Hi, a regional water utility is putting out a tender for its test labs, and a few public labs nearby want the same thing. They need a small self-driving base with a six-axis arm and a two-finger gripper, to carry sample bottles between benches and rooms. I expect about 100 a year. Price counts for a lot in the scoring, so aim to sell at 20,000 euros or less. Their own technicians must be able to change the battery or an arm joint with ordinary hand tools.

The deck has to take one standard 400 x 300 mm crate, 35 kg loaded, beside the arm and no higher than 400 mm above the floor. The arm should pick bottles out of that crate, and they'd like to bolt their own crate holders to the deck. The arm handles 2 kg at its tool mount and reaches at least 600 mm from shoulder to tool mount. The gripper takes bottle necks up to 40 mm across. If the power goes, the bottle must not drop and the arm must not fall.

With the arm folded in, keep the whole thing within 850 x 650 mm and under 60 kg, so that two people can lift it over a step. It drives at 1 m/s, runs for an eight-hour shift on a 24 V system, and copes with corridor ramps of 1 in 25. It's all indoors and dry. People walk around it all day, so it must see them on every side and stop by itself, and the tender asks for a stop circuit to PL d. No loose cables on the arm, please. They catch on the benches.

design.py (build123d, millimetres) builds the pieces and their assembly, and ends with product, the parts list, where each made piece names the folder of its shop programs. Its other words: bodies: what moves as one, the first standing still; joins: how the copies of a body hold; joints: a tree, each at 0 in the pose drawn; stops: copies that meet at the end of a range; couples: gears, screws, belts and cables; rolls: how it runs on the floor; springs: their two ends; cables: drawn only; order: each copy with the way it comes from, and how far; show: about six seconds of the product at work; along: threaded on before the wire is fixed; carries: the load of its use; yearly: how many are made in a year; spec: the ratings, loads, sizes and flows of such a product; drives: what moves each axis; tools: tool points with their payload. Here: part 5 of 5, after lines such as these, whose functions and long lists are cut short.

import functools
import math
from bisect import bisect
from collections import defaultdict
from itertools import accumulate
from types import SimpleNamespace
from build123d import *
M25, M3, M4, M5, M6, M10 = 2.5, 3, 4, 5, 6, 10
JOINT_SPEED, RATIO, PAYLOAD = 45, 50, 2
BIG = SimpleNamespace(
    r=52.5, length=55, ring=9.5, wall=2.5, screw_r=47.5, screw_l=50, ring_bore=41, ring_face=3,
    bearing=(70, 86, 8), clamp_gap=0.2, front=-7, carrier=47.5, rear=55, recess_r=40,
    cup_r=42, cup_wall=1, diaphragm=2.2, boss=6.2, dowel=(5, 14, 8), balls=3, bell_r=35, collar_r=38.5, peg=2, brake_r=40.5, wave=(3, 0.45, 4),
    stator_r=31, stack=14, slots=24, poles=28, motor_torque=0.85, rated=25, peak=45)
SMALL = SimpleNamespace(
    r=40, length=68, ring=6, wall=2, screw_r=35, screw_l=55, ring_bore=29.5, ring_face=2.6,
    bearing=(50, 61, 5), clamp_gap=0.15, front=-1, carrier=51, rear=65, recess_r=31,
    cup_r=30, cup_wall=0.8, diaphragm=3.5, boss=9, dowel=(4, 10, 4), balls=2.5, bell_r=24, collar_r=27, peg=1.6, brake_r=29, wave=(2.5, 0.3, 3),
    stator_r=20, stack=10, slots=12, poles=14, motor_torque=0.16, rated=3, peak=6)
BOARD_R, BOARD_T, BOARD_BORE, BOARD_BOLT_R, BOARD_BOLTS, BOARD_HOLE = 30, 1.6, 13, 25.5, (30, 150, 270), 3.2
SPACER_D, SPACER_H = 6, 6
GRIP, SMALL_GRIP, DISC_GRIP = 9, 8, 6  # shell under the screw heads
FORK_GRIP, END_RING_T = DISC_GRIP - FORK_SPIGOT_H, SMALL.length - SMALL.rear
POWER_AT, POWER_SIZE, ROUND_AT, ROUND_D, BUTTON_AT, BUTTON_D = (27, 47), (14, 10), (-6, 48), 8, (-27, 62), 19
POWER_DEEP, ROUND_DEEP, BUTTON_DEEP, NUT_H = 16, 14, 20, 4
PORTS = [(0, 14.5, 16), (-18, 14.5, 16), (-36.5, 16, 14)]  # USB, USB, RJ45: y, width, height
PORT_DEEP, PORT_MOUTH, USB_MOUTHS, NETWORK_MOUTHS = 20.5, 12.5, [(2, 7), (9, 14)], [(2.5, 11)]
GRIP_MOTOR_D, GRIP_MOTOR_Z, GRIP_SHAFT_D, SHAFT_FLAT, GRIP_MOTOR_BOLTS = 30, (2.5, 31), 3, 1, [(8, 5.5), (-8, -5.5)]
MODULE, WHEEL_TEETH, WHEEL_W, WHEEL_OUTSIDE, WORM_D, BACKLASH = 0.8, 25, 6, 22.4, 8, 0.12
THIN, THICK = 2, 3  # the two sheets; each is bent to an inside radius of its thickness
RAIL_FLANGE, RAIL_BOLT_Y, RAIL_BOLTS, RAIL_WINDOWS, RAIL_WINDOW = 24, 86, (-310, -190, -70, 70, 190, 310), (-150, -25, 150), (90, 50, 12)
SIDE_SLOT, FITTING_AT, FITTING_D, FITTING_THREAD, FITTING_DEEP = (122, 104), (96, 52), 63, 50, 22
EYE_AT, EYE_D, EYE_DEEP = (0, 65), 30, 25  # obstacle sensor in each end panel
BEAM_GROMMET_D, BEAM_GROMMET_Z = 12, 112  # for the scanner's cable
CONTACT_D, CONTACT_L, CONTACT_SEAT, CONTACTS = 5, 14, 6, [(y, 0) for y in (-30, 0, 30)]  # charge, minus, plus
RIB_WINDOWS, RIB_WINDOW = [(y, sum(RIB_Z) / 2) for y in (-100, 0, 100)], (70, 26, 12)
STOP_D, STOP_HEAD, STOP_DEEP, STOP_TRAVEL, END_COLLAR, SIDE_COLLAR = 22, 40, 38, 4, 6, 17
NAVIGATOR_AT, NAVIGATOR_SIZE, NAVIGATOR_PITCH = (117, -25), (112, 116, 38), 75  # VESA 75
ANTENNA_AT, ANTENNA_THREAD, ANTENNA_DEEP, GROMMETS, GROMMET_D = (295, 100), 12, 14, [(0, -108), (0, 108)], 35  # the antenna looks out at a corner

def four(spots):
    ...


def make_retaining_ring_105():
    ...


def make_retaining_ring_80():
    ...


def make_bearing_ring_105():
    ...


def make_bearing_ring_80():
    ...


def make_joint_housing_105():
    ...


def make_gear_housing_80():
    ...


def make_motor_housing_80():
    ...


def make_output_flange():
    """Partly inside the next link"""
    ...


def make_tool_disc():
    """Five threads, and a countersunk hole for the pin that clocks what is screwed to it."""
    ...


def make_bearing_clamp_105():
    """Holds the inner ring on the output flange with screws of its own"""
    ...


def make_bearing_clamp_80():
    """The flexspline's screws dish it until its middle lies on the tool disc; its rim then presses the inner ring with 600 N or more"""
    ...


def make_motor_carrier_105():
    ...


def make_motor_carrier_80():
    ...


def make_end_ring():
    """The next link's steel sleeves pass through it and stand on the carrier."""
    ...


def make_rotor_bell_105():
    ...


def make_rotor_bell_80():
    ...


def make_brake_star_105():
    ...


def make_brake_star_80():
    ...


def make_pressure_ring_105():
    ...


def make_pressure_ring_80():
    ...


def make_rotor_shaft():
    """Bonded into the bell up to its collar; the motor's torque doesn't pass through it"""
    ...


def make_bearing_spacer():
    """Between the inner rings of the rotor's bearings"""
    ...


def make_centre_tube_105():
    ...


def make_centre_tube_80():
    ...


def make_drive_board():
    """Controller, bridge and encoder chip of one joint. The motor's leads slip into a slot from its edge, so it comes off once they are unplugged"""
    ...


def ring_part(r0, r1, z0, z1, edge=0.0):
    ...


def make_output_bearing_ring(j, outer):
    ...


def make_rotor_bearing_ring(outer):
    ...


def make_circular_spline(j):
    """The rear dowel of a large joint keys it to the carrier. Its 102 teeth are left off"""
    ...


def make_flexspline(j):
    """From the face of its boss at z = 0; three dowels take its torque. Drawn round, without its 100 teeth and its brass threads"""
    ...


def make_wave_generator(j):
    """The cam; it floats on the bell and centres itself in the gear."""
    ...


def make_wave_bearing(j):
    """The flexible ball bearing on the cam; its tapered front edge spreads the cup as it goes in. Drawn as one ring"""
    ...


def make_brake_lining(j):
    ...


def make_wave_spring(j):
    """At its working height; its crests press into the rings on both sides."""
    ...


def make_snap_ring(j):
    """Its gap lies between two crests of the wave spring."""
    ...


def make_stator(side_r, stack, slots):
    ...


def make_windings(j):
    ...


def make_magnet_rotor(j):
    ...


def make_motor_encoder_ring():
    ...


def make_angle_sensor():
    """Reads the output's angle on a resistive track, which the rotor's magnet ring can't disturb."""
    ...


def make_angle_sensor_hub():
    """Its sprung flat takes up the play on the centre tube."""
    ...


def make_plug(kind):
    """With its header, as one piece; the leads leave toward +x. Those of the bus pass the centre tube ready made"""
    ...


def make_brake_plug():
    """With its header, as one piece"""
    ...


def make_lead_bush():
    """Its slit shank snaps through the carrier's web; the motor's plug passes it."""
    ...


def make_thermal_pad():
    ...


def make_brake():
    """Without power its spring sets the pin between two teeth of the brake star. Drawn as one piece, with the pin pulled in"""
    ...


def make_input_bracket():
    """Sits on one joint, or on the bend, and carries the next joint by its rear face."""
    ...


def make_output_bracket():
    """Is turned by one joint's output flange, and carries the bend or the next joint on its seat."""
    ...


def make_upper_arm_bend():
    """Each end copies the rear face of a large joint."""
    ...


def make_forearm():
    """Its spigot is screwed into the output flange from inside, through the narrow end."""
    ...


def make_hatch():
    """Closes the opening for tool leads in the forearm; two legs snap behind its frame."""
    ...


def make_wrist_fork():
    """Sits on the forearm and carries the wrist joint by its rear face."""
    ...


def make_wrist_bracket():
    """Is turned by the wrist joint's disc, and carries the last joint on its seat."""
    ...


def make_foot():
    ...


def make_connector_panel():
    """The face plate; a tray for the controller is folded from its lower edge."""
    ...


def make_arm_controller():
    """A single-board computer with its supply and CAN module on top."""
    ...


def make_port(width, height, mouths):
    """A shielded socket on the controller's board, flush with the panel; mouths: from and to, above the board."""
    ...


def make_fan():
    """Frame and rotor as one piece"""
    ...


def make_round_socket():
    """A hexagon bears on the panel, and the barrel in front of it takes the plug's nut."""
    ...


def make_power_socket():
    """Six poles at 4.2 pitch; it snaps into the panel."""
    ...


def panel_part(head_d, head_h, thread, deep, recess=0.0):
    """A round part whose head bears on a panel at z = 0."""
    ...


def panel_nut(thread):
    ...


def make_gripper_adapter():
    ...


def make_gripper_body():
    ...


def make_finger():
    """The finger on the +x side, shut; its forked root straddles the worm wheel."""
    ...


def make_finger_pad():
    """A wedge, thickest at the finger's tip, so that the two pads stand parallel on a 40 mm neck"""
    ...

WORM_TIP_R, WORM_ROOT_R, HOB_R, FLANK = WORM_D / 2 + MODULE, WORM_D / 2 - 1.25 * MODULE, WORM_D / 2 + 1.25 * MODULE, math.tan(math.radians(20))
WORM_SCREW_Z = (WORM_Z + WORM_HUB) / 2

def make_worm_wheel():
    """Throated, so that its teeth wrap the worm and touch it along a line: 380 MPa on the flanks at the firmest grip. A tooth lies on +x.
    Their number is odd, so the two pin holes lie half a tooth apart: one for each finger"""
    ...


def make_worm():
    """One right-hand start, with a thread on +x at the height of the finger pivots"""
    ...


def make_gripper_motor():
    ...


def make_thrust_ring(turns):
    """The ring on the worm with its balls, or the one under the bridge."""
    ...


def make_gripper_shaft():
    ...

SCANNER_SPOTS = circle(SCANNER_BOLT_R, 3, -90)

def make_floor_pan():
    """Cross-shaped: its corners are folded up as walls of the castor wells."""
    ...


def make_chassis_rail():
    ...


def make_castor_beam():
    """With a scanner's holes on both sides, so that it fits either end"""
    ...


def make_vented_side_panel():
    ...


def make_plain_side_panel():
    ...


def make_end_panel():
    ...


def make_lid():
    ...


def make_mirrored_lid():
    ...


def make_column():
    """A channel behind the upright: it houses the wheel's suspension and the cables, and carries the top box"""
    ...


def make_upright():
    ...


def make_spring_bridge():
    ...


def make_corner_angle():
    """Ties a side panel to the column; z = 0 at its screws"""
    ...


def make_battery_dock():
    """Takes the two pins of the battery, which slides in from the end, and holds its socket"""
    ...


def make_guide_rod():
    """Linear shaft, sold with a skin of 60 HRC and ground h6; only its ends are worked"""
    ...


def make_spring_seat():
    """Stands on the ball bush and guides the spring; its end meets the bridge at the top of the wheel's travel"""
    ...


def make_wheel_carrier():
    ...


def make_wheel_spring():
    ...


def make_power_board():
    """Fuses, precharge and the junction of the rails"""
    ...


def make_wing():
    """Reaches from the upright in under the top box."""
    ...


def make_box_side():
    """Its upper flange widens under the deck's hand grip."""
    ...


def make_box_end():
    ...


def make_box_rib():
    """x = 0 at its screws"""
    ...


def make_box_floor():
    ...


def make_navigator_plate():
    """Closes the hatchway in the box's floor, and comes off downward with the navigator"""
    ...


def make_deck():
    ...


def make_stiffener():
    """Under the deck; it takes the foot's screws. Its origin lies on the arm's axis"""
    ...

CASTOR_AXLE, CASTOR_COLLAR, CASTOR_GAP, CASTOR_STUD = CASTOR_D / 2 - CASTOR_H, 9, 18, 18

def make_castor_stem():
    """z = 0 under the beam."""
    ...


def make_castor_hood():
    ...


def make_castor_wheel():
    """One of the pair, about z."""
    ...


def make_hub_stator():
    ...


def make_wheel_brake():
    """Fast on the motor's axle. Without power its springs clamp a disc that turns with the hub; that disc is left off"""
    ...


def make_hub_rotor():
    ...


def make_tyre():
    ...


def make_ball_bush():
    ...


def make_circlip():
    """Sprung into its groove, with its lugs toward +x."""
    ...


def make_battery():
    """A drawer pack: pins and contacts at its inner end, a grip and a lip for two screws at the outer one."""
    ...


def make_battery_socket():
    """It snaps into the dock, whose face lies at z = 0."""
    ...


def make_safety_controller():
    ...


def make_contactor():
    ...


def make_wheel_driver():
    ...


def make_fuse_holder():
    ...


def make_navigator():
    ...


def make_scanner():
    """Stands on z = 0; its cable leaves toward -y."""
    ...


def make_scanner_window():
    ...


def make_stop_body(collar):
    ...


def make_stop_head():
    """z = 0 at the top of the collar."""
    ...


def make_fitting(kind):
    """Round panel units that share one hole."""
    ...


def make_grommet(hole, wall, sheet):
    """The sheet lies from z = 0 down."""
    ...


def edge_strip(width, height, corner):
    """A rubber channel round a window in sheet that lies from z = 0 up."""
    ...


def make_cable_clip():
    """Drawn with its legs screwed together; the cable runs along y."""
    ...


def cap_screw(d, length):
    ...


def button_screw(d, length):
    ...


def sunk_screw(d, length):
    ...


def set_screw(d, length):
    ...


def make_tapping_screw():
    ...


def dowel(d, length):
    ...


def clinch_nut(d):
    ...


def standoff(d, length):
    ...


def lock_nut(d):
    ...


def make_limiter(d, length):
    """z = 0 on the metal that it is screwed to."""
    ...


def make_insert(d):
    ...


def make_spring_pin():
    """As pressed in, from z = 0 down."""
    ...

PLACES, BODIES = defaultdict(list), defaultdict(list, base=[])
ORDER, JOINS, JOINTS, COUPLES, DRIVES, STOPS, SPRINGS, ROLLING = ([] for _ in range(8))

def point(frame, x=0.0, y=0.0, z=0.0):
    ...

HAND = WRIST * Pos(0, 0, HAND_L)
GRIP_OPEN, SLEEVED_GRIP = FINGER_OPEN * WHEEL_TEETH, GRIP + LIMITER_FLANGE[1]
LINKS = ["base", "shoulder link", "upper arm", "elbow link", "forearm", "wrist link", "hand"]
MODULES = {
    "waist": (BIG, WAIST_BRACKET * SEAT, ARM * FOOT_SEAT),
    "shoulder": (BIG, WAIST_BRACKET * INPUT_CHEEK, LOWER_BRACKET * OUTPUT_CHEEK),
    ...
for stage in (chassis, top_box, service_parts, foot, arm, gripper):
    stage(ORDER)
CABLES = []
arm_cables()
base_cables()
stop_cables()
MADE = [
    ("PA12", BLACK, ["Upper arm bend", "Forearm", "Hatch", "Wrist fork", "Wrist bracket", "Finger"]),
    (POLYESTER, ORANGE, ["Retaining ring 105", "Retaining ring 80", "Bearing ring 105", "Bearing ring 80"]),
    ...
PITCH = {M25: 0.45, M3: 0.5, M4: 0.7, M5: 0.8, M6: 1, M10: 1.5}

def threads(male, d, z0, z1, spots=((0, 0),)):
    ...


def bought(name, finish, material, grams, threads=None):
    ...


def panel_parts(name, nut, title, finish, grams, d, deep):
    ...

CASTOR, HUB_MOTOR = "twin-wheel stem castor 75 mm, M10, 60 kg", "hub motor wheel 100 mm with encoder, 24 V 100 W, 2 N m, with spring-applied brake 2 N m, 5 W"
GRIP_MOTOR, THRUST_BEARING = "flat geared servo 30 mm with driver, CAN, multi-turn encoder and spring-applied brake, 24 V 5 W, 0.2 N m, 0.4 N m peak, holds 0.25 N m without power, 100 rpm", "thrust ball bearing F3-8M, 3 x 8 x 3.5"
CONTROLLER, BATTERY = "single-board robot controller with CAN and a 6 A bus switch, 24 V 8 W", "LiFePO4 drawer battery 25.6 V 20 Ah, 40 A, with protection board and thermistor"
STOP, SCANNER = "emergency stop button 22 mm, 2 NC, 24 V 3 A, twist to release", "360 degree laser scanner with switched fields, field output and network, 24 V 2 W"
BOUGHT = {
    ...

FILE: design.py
    **panel_parts("Side stop body", "Stop nut", STOP, "#2b2b2b plastic", 40, STOP_D, STOP_DEEP),
    "Stop head": bought(STOP, "#2b2b2b plastic", "PA6", 12),
    "Gripper motor": bought(GRIP_MOTOR, "zinc steel", "steel", 75, threads(False, M25, GRIP_MOTOR_Z[1], GRIP_MOTOR_Z[1] - 5, GRIP_MOTOR_BOLTS)),
    "Gripper shaft": bought(GRIP_MOTOR, "steel", "steel", 1.6),
    "Worm": bought(f"hardened and ground worm, module {MODULE}, one start, right hand, bore 3 with set screw thread", "ground steel", "case-hardening steel 16MnCr5", 5.2,
                   [{"male": False, "d": M25, "pitch": PITCH[M25], "from": [0, -WORM_TIP_R, WORM_SCREW_Z], "to": [0, -GRIP_SHAFT_D / 2, WORM_SCREW_Z]}]),
    "Worm wheel": bought(f"throated worm wheel, module {MODULE}, {WHEEL_TEETH} teeth, right hand, CuSn12Ni2, bore 4 with two pin holes", "bronze", "phosphor bronze", 16),
    "Castor stem": bought(CASTOR, "#2b2b2b paint", "steel", 90, threads(True, M10, 0, CASTOR_STUD)),
    "Castor hood": bought(CASTOR, "#333333 plastic", "PA6", 85),
    "Castor wheel": bought(CASTOR, "#333333 plastic", "PA6", 55),
    "Hub stator": bought(HUB_MOTOR, "steel", "steel", 620),
    "Hub rotor": bought(HUB_MOTOR, "#4a4a4a paint", "aluminium", 480),
    "Tyre": bought(HUB_MOTOR, "#b4b4b4 plastic", "polyurethane", 125),
    "Wheel brake": bought(HUB_MOTOR, "zinc steel", "steel", 280),
    "Ball bush": bought("linear ball bush 12 x 21 x 57, long, 657 N", "ground steel", "bearing steel", 80),
    "Circlip": bought("shaft circlip DIN 471 21 x 1.2, groove 20 x 1.3", "blackened spring steel", "spring steel", 1.4),
    "Battery": bought(BATTERY, "#23364f plastic", "ABS", 4900),
    "Battery contact": bought(BATTERY, "brass", "brass", 1.4),
    "Battery socket": bought("blind-mate battery socket, 3 poles, 50 A", "black plastic", "PA6", 40),
    "Safety controller": bought("programmable two-channel safety controller with network switch, encoder and voltage inputs, self-resetting and latched outputs, contactor feedback, PL d, 24 V 3 W",
                                "#d8c020 plastic", "PC", 200),
    "Contactor": bought("contactor with mirror contact, 24 V DC 32 A, coil 24 V 2 W", "#666666 plastic", "PA6", 280),
    **{name: bought(f"covered fuse holder with bolt-in fuse {amps} A, 58 V", "black plastic", "PA6", 35) for name, amps in (("Main fuse", 30), ("Charge fuse", 15))},
    **{name: bought(THRUST_BEARING, "steel", "steel", grams) for name, grams in (("Thrust bearing ring", 0.6), ("Thrust bearing seat", 0.3))},
    "Cable clip": bought("nylon P-clip 7 mm, 10 wide, M4", "black plastic", "PA6", 0.7),
    **{name: bought("rubber edge strip for 2 mm sheet, cut to length", "black rubber", "rubber", grams) for name, grams in (("Rail edge strip", 4), ("Rib edge strip", 2.5))},
    "Wheel driver": bought("BLDC servo driver with CAN, safe stop input, encoder output, short-circuit braking and brake output, 24 V 15 A", "aluminium", "aluminium", 240),
    "Navigator": bought("fanless computer with CAN and WLAN, 24 V 15 W", "#2b2b2b paint", "aluminium", 620, threads(False, M4, 0, 8, four([(NAVIGATOR_PITCH / 2, NAVIGATOR_PITCH / 2)]))),
    "Scanner": bought(SCANNER, "#2b2b2b plastic", "PC", 130, threads(False, M3, 0, 8, SCANNER_SPOTS)),
    "Scanner window": bought(SCANNER, "#151515 plastic", "PC", 40),
    "Grommet": bought("rubber grommet for a 35 mm hole, 35 x 28, 2 mm panel", "black rubber", "rubber", 5.3),
    "Beam grommet": bought("rubber grommet for a 12 mm hole, 12 x 8, 3 mm panel", "black rubber", "rubber", 1)}
PIECES = {name: {"folder": "end_panel" if name.endswith("end panel") else name.lower().replace(" ", "_"), "material": material, "finish": finish}
          for material, finish, names in MADE for name in names} | BOUGHT


def placed(name, part):
    return [place * part for place in PLACES[name]]


if __name__ == "__main__":
    assembly = Compound(children=[
        *placed("Floor pan", make_floor_pan()),  # Floor pan
        *placed("Chassis rail", make_chassis_rail()),  # Chassis rail
        *placed("Rail edge strip", edge_strip(*RAIL_WINDOW)),  # Rail edge strip
        *placed("Castor beam", make_castor_beam()),  # Castor beam
        *placed("Castor stem", make_castor_stem()),  # Castor stem
        *placed("Castor hood", make_castor_hood()),  # Castor hood
        *placed("Castor wheel", make_castor_wheel()),  # Castor wheel
        *placed("Column", make_column()),  # Column
        *placed("Cable clip", make_cable_clip()),  # Cable clip
        *placed("Wheel carrier", make_wheel_carrier()),  # Wheel carrier
        *placed("Ball bush", make_ball_bush()),  # Ball bush
        *placed("Circlip", make_circlip()),  # Circlip
        *placed("Spring seat", make_spring_seat()),  # Spring seat
        *placed("Hub stator", make_hub_stator()),  # Hub stator
        *placed("Hub rotor", make_hub_rotor()),  # Hub rotor
        *placed("Tyre", make_tyre()),  # Tyre
        *placed("Wheel brake", make_wheel_brake()),  # Wheel brake
        *placed("Spring bridge", make_spring_bridge()),  # Spring bridge
        *placed("Guide rod", make_guide_rod()),  # Guide rod
        *placed("Wheel spring", make_wheel_spring()),  # Wheel spring
        *placed("Corner angle", make_corner_angle()),  # Corner angle
        *placed("Wheel driver", make_wheel_driver()),  # Wheel driver
        *placed("Main fuse", make_fuse_holder()),  # Main fuse
        *placed("Charge fuse", make_fuse_holder()),  # Charge fuse
        *placed("Safety controller", make_safety_controller()),  # Safety controller
        *placed("Contactor", make_contactor()),  # Contactor
        *placed("Battery dock", make_battery_dock()),  # Battery dock
        *placed("Battery socket", make_battery_socket()),  # Battery socket
        *placed("Power board", make_power_board()),  # Power board
        *placed("Vented side panel", make_vented_side_panel()),  # Vented side panel
        *placed("Charge socket", make_fitting("socket")),  # Charge socket
        *placed("Fitting nut", panel_nut(FITTING_THREAD)),  # Fitting nut
        *placed("Plain side panel", make_plain_side_panel()),  # Plain side panel
        *placed("Speaker", make_fitting("speaker")),  # Speaker
        *placed("Dark end panel", make_end_panel()),  # Dark end panel
        *placed("Obstacle sensor", panel_part(EYE_D + 6, 2, EYE_D, EYE_DEEP, 24)),  # Obstacle sensor
        *placed("Obstacle sensor nut", panel_nut(EYE_D)),  # Obstacle sensor nut
        *placed("Main switch", make_fitting("switch")),  # Main switch
        *placed("Orange end panel", make_end_panel()),  # Orange end panel
        *placed("Box side", make_box_side()),  # Box side
        *placed("Box rib", make_box_rib()),  # Box rib
        *placed("Rib edge strip", edge_strip(*RIB_WINDOW)),  # Rib edge strip
        *placed("Box floor", make_box_floor()),  # Box floor
        *placed("Box end", make_box_end()),  # Box end
        *placed("Stop head", make_stop_head()),  # Stop head
        *placed("End stop body", make_stop_body(END_COLLAR)),  # End stop body
        *placed("Stop nut", panel_nut(STOP_D)),  # Stop nut
        *placed("Reset button", panel_part(BUTTON_D + 3, 2, BUTTON_D, BUTTON_DEEP, 14)),  # Reset button
        *placed("Wing", make_wing()),  # Wing
        *placed("Antenna", panel_part(46, 14, ANTENNA_THREAD, ANTENNA_DEEP)),  # Antenna
        *placed("Antenna nut", panel_nut(ANTENNA_THREAD)),  # Antenna nut
        *placed("Grommet", make_grommet(GROMMET_D, 3.5, THIN)),  # Grommet
        *placed("Beam grommet", make_grommet(BEAM_GROMMET_D, 2, THICK)),  # Beam grommet
        *placed("Upright", make_upright()),  # Upright
        *placed("Side stop body", make_stop_body(SIDE_COLLAR)),  # Side stop body
        *placed("Deck", make_deck()),  # Deck
        *placed("Stiffener", make_stiffener()),  # Stiffener
        *placed("Navigator plate", make_navigator_plate()),  # Navigator plate
        *placed("Navigator", make_navigator()),  # Navigator
        *placed("Battery", make_battery()),  # Battery
        *placed("Battery contact", dowel(CONTACT_D, CONTACT_L)),  # Battery contact
        *placed("Scanner", make_scanner()),  # Scanner
        *placed("Scanner window", make_scanner_window()),  # Scanner window
        *placed("Lid", make_lid()),  # Lid
        *placed("Mirrored lid", make_mirrored_lid()),  # Mirrored lid
        *placed("Connector panel", make_connector_panel()),  # Connector panel
        *placed("Arm controller", make_arm_controller()),  # Arm controller
        *placed("USB socket", make_port(*PORTS[0][1:], USB_MOUTHS)),  # USB socket
        *placed("Network socket", make_port(*PORTS[2][1:], NETWORK_MOUTHS)),  # Network socket
        *placed("Fan", make_fan()),  # Fan
        *placed("Power socket", make_power_socket()),  # Power socket
        *placed("Round socket", make_round_socket()),  # Round socket
        *placed("Round socket nut", panel_nut(ROUND_D)),  # Round socket nut
        *placed("Power button", panel_part(BUTTON_D + 3, 2, BUTTON_D, BUTTON_DEEP, 14)),  # Power button
        *placed("Power button nut", panel_nut(BUTTON_D)),  # Power button nut
        *placed("Foot", make_foot()),  # Foot
        *placed("Limiter M4", make_limiter(M4, GRIP)),  # Limiter M4
        *placed("Rotor bell 105", make_rotor_bell_105()),  # Rotor bell 105
        *placed("Rotor shaft", make_rotor_shaft()),  # Rotor shaft
        *placed("Magnet rotor 105", make_magnet_rotor(BIG)),  # Magnet rotor 105
        *placed("Wave generator 105", make_wave_generator(BIG)),  # Wave generator 105
        *placed("Wave bearing 105", make_wave_bearing(BIG)),  # Wave bearing 105
        *placed("Brake star 105", make_brake_star_105()),  # Brake star 105
        *placed("Brake lining 105", make_brake_lining(BIG)),  # Brake lining 105
        *placed("Pressure ring 105", make_pressure_ring_105()),  # Pressure ring 105
        *placed("Wave spring 105", make_wave_spring(BIG)),  # Wave spring 105
        *placed("Snap ring 105", make_snap_ring(BIG)),  # Snap ring 105
        *placed("Output flange", make_output_flange()),  # Output flange
        *placed("Retaining ring 105", make_retaining_ring_105()),  # Retaining ring 105
        *placed("Output bearing 105 outer", make_output_bearing_ring(BIG, True)),  # Output bearing 105 outer
        *placed("Output bearing 105 inner", make_output_bearing_ring(BIG, False)),  # Output bearing 105 inner
        *placed("Bearing ring 105", make_bearing_ring_105()),  # Bearing ring 105
        *placed("Bearing clamp 105", make_bearing_clamp_105()),  # Bearing clamp 105
        *placed("Flexspline 105", make_flexspline(BIG)),  # Flexspline 105
        *placed("Centre tube 105", make_centre_tube_105()),  # Centre tube 105
        *placed("Motor carrier 105", make_motor_carrier_105()),  # Motor carrier 105
        *placed("Stator 105", make_stator(BIG.stator_r, BIG.stack, BIG.slots)),  # Stator 105
        *placed("Windings 105", make_windings(BIG)),  # Windings 105
        *placed("Rotor bearing outer", make_rotor_bearing_ring(True)),  # Rotor bearing outer
        *placed("Rotor bearing inner", make_rotor_bearing_ring(False)),  # Rotor bearing inner
        *placed("Bearing spacer", make_bearing_spacer()),  # Bearing spacer
        *placed("Motor encoder ring", make_motor_encoder_ring()),  # Motor encoder ring
        *placed("Circular spline 105", make_circular_spline(BIG)),  # Circular spline 105
        *placed("Joint housing 105", make_joint_housing_105()),  # Joint housing 105
        *placed("Brake", make_brake()),  # Brake
        *placed("Lead bush", make_lead_bush()),  # Lead bush
        *placed("Thermal pad", make_thermal_pad()),  # Thermal pad
        *placed("Board spacer", ring_part(BOARD_HOLE / 2, SPACER_D / 2, 0, SPACER_H)),  # Board spacer
        *placed("Drive board", make_drive_board()),  # Drive board
        *placed("Angle sensor", make_angle_sensor()),  # Angle sensor
        *placed("Angle sensor hub", make_angle_sensor_hub()),  # Angle sensor hub
        *placed("Power plug", make_plug("Power plug")),  # Power plug
        *placed("CAN plug", make_plug("CAN plug")),  # CAN plug
        *placed("Motor plug", make_plug("Motor plug")),  # Motor plug
        *placed("Brake plug", make_brake_plug()),  # Brake plug
        *placed("Tapping screw", make_tapping_screw()),  # Tapping screw
        *placed("Input bracket", make_input_bracket()),  # Input bracket
        *placed("Upper arm bend", make_upper_arm_bend()),  # Upper arm bend
        *placed("Insert M4", make_insert(M4)),  # Insert M4
        *placed("Output bracket", make_output_bracket()),  # Output bracket
        *placed("Forearm", make_forearm()),  # Forearm
        *placed("Hatch", make_hatch()),  # Hatch
        *placed("Insert M3", make_insert(M3)),  # Insert M3
        *placed("Wrist fork", make_wrist_fork()),  # Wrist fork
        *placed("Rotor bell 80", make_rotor_bell_80()),  # Rotor bell 80
        *placed("Magnet rotor 80", make_magnet_rotor(SMALL)),  # Magnet rotor 80
        *placed("Wave generator 80", make_wave_generator(SMALL)),  # Wave generator 80
        *placed("Wave bearing 80", make_wave_bearing(SMALL)),  # Wave bearing 80
        *placed("Brake star 80", make_brake_star_80()),  # Brake star 80
        *placed("Brake lining 80", make_brake_lining(SMALL)),  # Brake lining 80
        *placed("Pressure ring 80", make_pressure_ring_80()),  # Pressure ring 80
        *placed("Wave spring 80", make_wave_spring(SMALL)),  # Wave spring 80
        *placed("Snap ring 80", make_snap_ring(SMALL)),  # Snap ring 80
        *placed("Tool disc", make_tool_disc()),  # Tool disc
        *placed("Retaining ring 80", make_retaining_ring_80()),  # Retaining ring 80
        *placed("Output bearing 80 outer", make_output_bearing_ring(SMALL, True)),  # Output bearing 80 outer
        *placed("Output bearing 80 inner", make_output_bearing_ring(SMALL, False)),  # Output bearing 80 inner
        *placed("Bearing ring 80", make_bearing_ring_80()),  # Bearing ring 80
        *placed("Bearing clamp 80", make_bearing_clamp_80()),  # Bearing clamp 80
        *placed("Flexspline 80", make_flexspline(SMALL)),  # Flexspline 80
        *placed("Centre tube 80", make_centre_tube_80()),  # Centre tube 80
        *placed("Motor carrier 80", make_motor_carrier_80()),  # Motor carrier 80
        *placed("Stator 80", make_stator(SMALL.stator_r, SMALL.stack, SMALL.slots)),  # Stator 80
        *placed("Windings 80", make_windings(SMALL)),  # Windings 80
        *placed("Circular spline 80", make_circular_spline(SMALL)),  # Circular spline 80
        *placed("Motor housing 80", make_motor_housing_80()),  # Motor housing 80
        *placed("Gear housing 80", make_gear_housing_80()),  # Gear housing 80
        *placed("End ring", make_end_ring()),  # End ring
        *placed("Wrist bracket", make_wrist_bracket()),  # Wrist bracket
        *placed("Limiter M3x6", make_limiter(M3, DISC_GRIP)),  # Limiter M3x6
        *placed("Limiter M3x11", make_limiter(M3, SMALL_GRIP + END_RING_T)),  # Limiter M3x11
        *placed("Spring pin", make_spring_pin()),  # Spring pin
        *placed("Gripper motor", make_gripper_motor()),  # Gripper motor
        *placed("Gripper shaft", make_gripper_shaft()),  # Gripper shaft
        *placed("Worm", make_worm()),  # Worm
        *placed("Gripper body", make_gripper_body()),  # Gripper body
        *placed("Thrust bearing ring", make_thrust_ring(True)),  # Thrust bearing ring
        *placed("Thrust bearing seat", make_thrust_ring(False)),  # Thrust bearing seat
        *placed("Finger", make_finger()),  # Finger
        *placed("Finger pad", make_finger_pad()),  # Finger pad
        *placed("Worm wheel", make_worm_wheel()),  # Worm wheel
        *placed("Gripper adapter", make_gripper_adapter()),  # Gripper adapter
        *placed("Button screw M2.5x16", button_screw(M25, 16)),  # Button screw M2.5x16
        *placed("Button screw M3x8, nylon patch", button_screw(M3, 8)),  # Button screw M3x8, nylon patch
        *placed("Button screw M4x10, nylon patch", button_screw(M4, 10)),  # Button screw M4x10, nylon patch
        *placed("Button screw M4x12", button_screw(M4, 12)),  # Button screw M4x12
        *placed("Button screw M4x8, nylon patch", button_screw(M4, 8)),  # Button screw M4x8, nylon patch
        *placed("Button screw M5x10, nylon patch", button_screw(M5, 10)),  # Button screw M5x10, nylon patch
        *placed("Button screw M5x12, nylon patch", button_screw(M5, 12)),  # Button screw M5x12, nylon patch
        *placed("Button screw M6x16, nylon patch", button_screw(M6, 16)),  # Button screw M6x16, nylon patch
        *placed("Cap screw M2.5x6, nylon patch", cap_screw(M25, 6)),  # Cap screw M2.5x6, nylon patch
        *placed("Cap screw M3x12, nylon patch", cap_screw(M3, 12)),  # Cap screw M3x12, nylon patch
        *placed("Cap screw M3x16", cap_screw(M3, 16)),  # Cap screw M3x16
        *placed("Cap screw M3x16, nylon patch", cap_screw(M3, 16)),  # Cap screw M3x16, nylon patch
        *placed("Cap screw M3x50, nylon patch", cap_screw(M3, 50)),  # Cap screw M3x50, nylon patch
        *placed("Cap screw M3x55, nylon patch", cap_screw(M3, 55)),  # Cap screw M3x55, nylon patch
        *placed("Cap screw M4x16, nylon patch", cap_screw(M4, 16)),  # Cap screw M4x16, nylon patch
        *placed("Clinch nut M3", clinch_nut(M3)),  # Clinch nut M3
        *placed("Clinch nut M4", clinch_nut(M4)),  # Clinch nut M4
        *placed("Clinch nut M5", clinch_nut(M5)),  # Clinch nut M5
        *placed("Clinch nut M6", clinch_nut(M6)),  # Clinch nut M6
        *placed("Countersunk screw M3x10, nylon patch", sunk_screw(M3, 10)),  # Countersunk screw M3x10, nylon patch
        *placed("Countersunk screw M3x20", sunk_screw(M3, 20)),  # Countersunk screw M3x20
        *placed("Countersunk screw M4x10, nylon patch", sunk_screw(M4, 10)),  # Countersunk screw M4x10, nylon patch
        *placed("Dowel 3x14", dowel(3, 14)),  # Dowel 3x14
        *placed("Dowel 4x10", dowel(4, 10)),  # Dowel 4x10
        *placed("Dowel 4x26", dowel(4, 26)),  # Dowel 4x26
        *placed("Dowel 4x32", dowel(4, 32)),  # Dowel 4x32
        *placed("Dowel 5x14", dowel(5, 14)),  # Dowel 5x14
        *placed("Lock nut M10", lock_nut(M10)),  # Lock nut M10
        *placed("Lock nut M2.5", lock_nut(M25)),  # Lock nut M2.5
        *placed("Lock nut M4", lock_nut(M4)),  # Lock nut M4
        *placed("Set screw M2.5x3, nylon patch", set_screw(M25, 3)),  # Set screw M2.5x3, nylon patch
        *placed("Set screw M5x8, nylon patch", set_screw(M5, 8)),  # Set screw M5x8, nylon patch
        *placed("Standoff M2.5x6", standoff(M25, 6)),  # Standoff M2.5x6
        *placed("Standoff M3x8", standoff(M3, 8)),  # Standoff M3x8
    ])

product = {
    "name": "Mobile manipulator",
    "yearly": 100,
    "pieces": PIECES,
    "bodies": dict(BODIES),
    "joins": JOINS,
    "joints": sorted(JOINTS, key=lambda j: LINKS.index(j["on"]) if j["on"] in LINKS else len(LINKS)),
    "stops": STOPS,
    "couples": COUPLES,
    "springs": SPRINGS,
    "rolls": {"along": [1, 0, 0], "wheels": ROLLING},
    "drives": DRIVES,
    "tools": [{"on": "Tool disc-2", "at": point(HAND), "payload_kg": PAYLOAD}],
    "carries": [{"on": ["Deck-1"], "newtons": 350}],  # an estimate of the load on the free part of the deck
    "cables": CABLES,
    "order": ORDER,  # cables are threaded and plugged as each joint, board or unit goes in, which the steps leave out
    "show": [
        {"move": {"roll": -300, "shoulder": 45, "tool roll": 45, "grip": GRIP_OPEN}, "seconds": 1.4},
        {"move": {"shoulder": 90, "elbow": -15, "wrist pitch": 15, "tool roll": 90}, "seconds": 1.1},
        {"move": {"grip": GRIP_OPEN / 2}, "seconds": 0.7},
        {"move": {"waist": -65, "shoulder": 65, "elbow": -40, "forearm roll": 60, "wrist pitch": -20, "tool roll": 30}, "seconds": 1.6},
        {"move": {"grip": GRIP_OPEN}, "seconds": 0.7},
        {"move": dict.fromkeys([*MODULES, "grip"], 0), "seconds": 1.6}],
    # The mass is an estimate: 8.2 kg for the arm, the rest from the base's sheets and units
    "spec": {"grams": 50000, "volts": 24, "run_hours": 8},
}
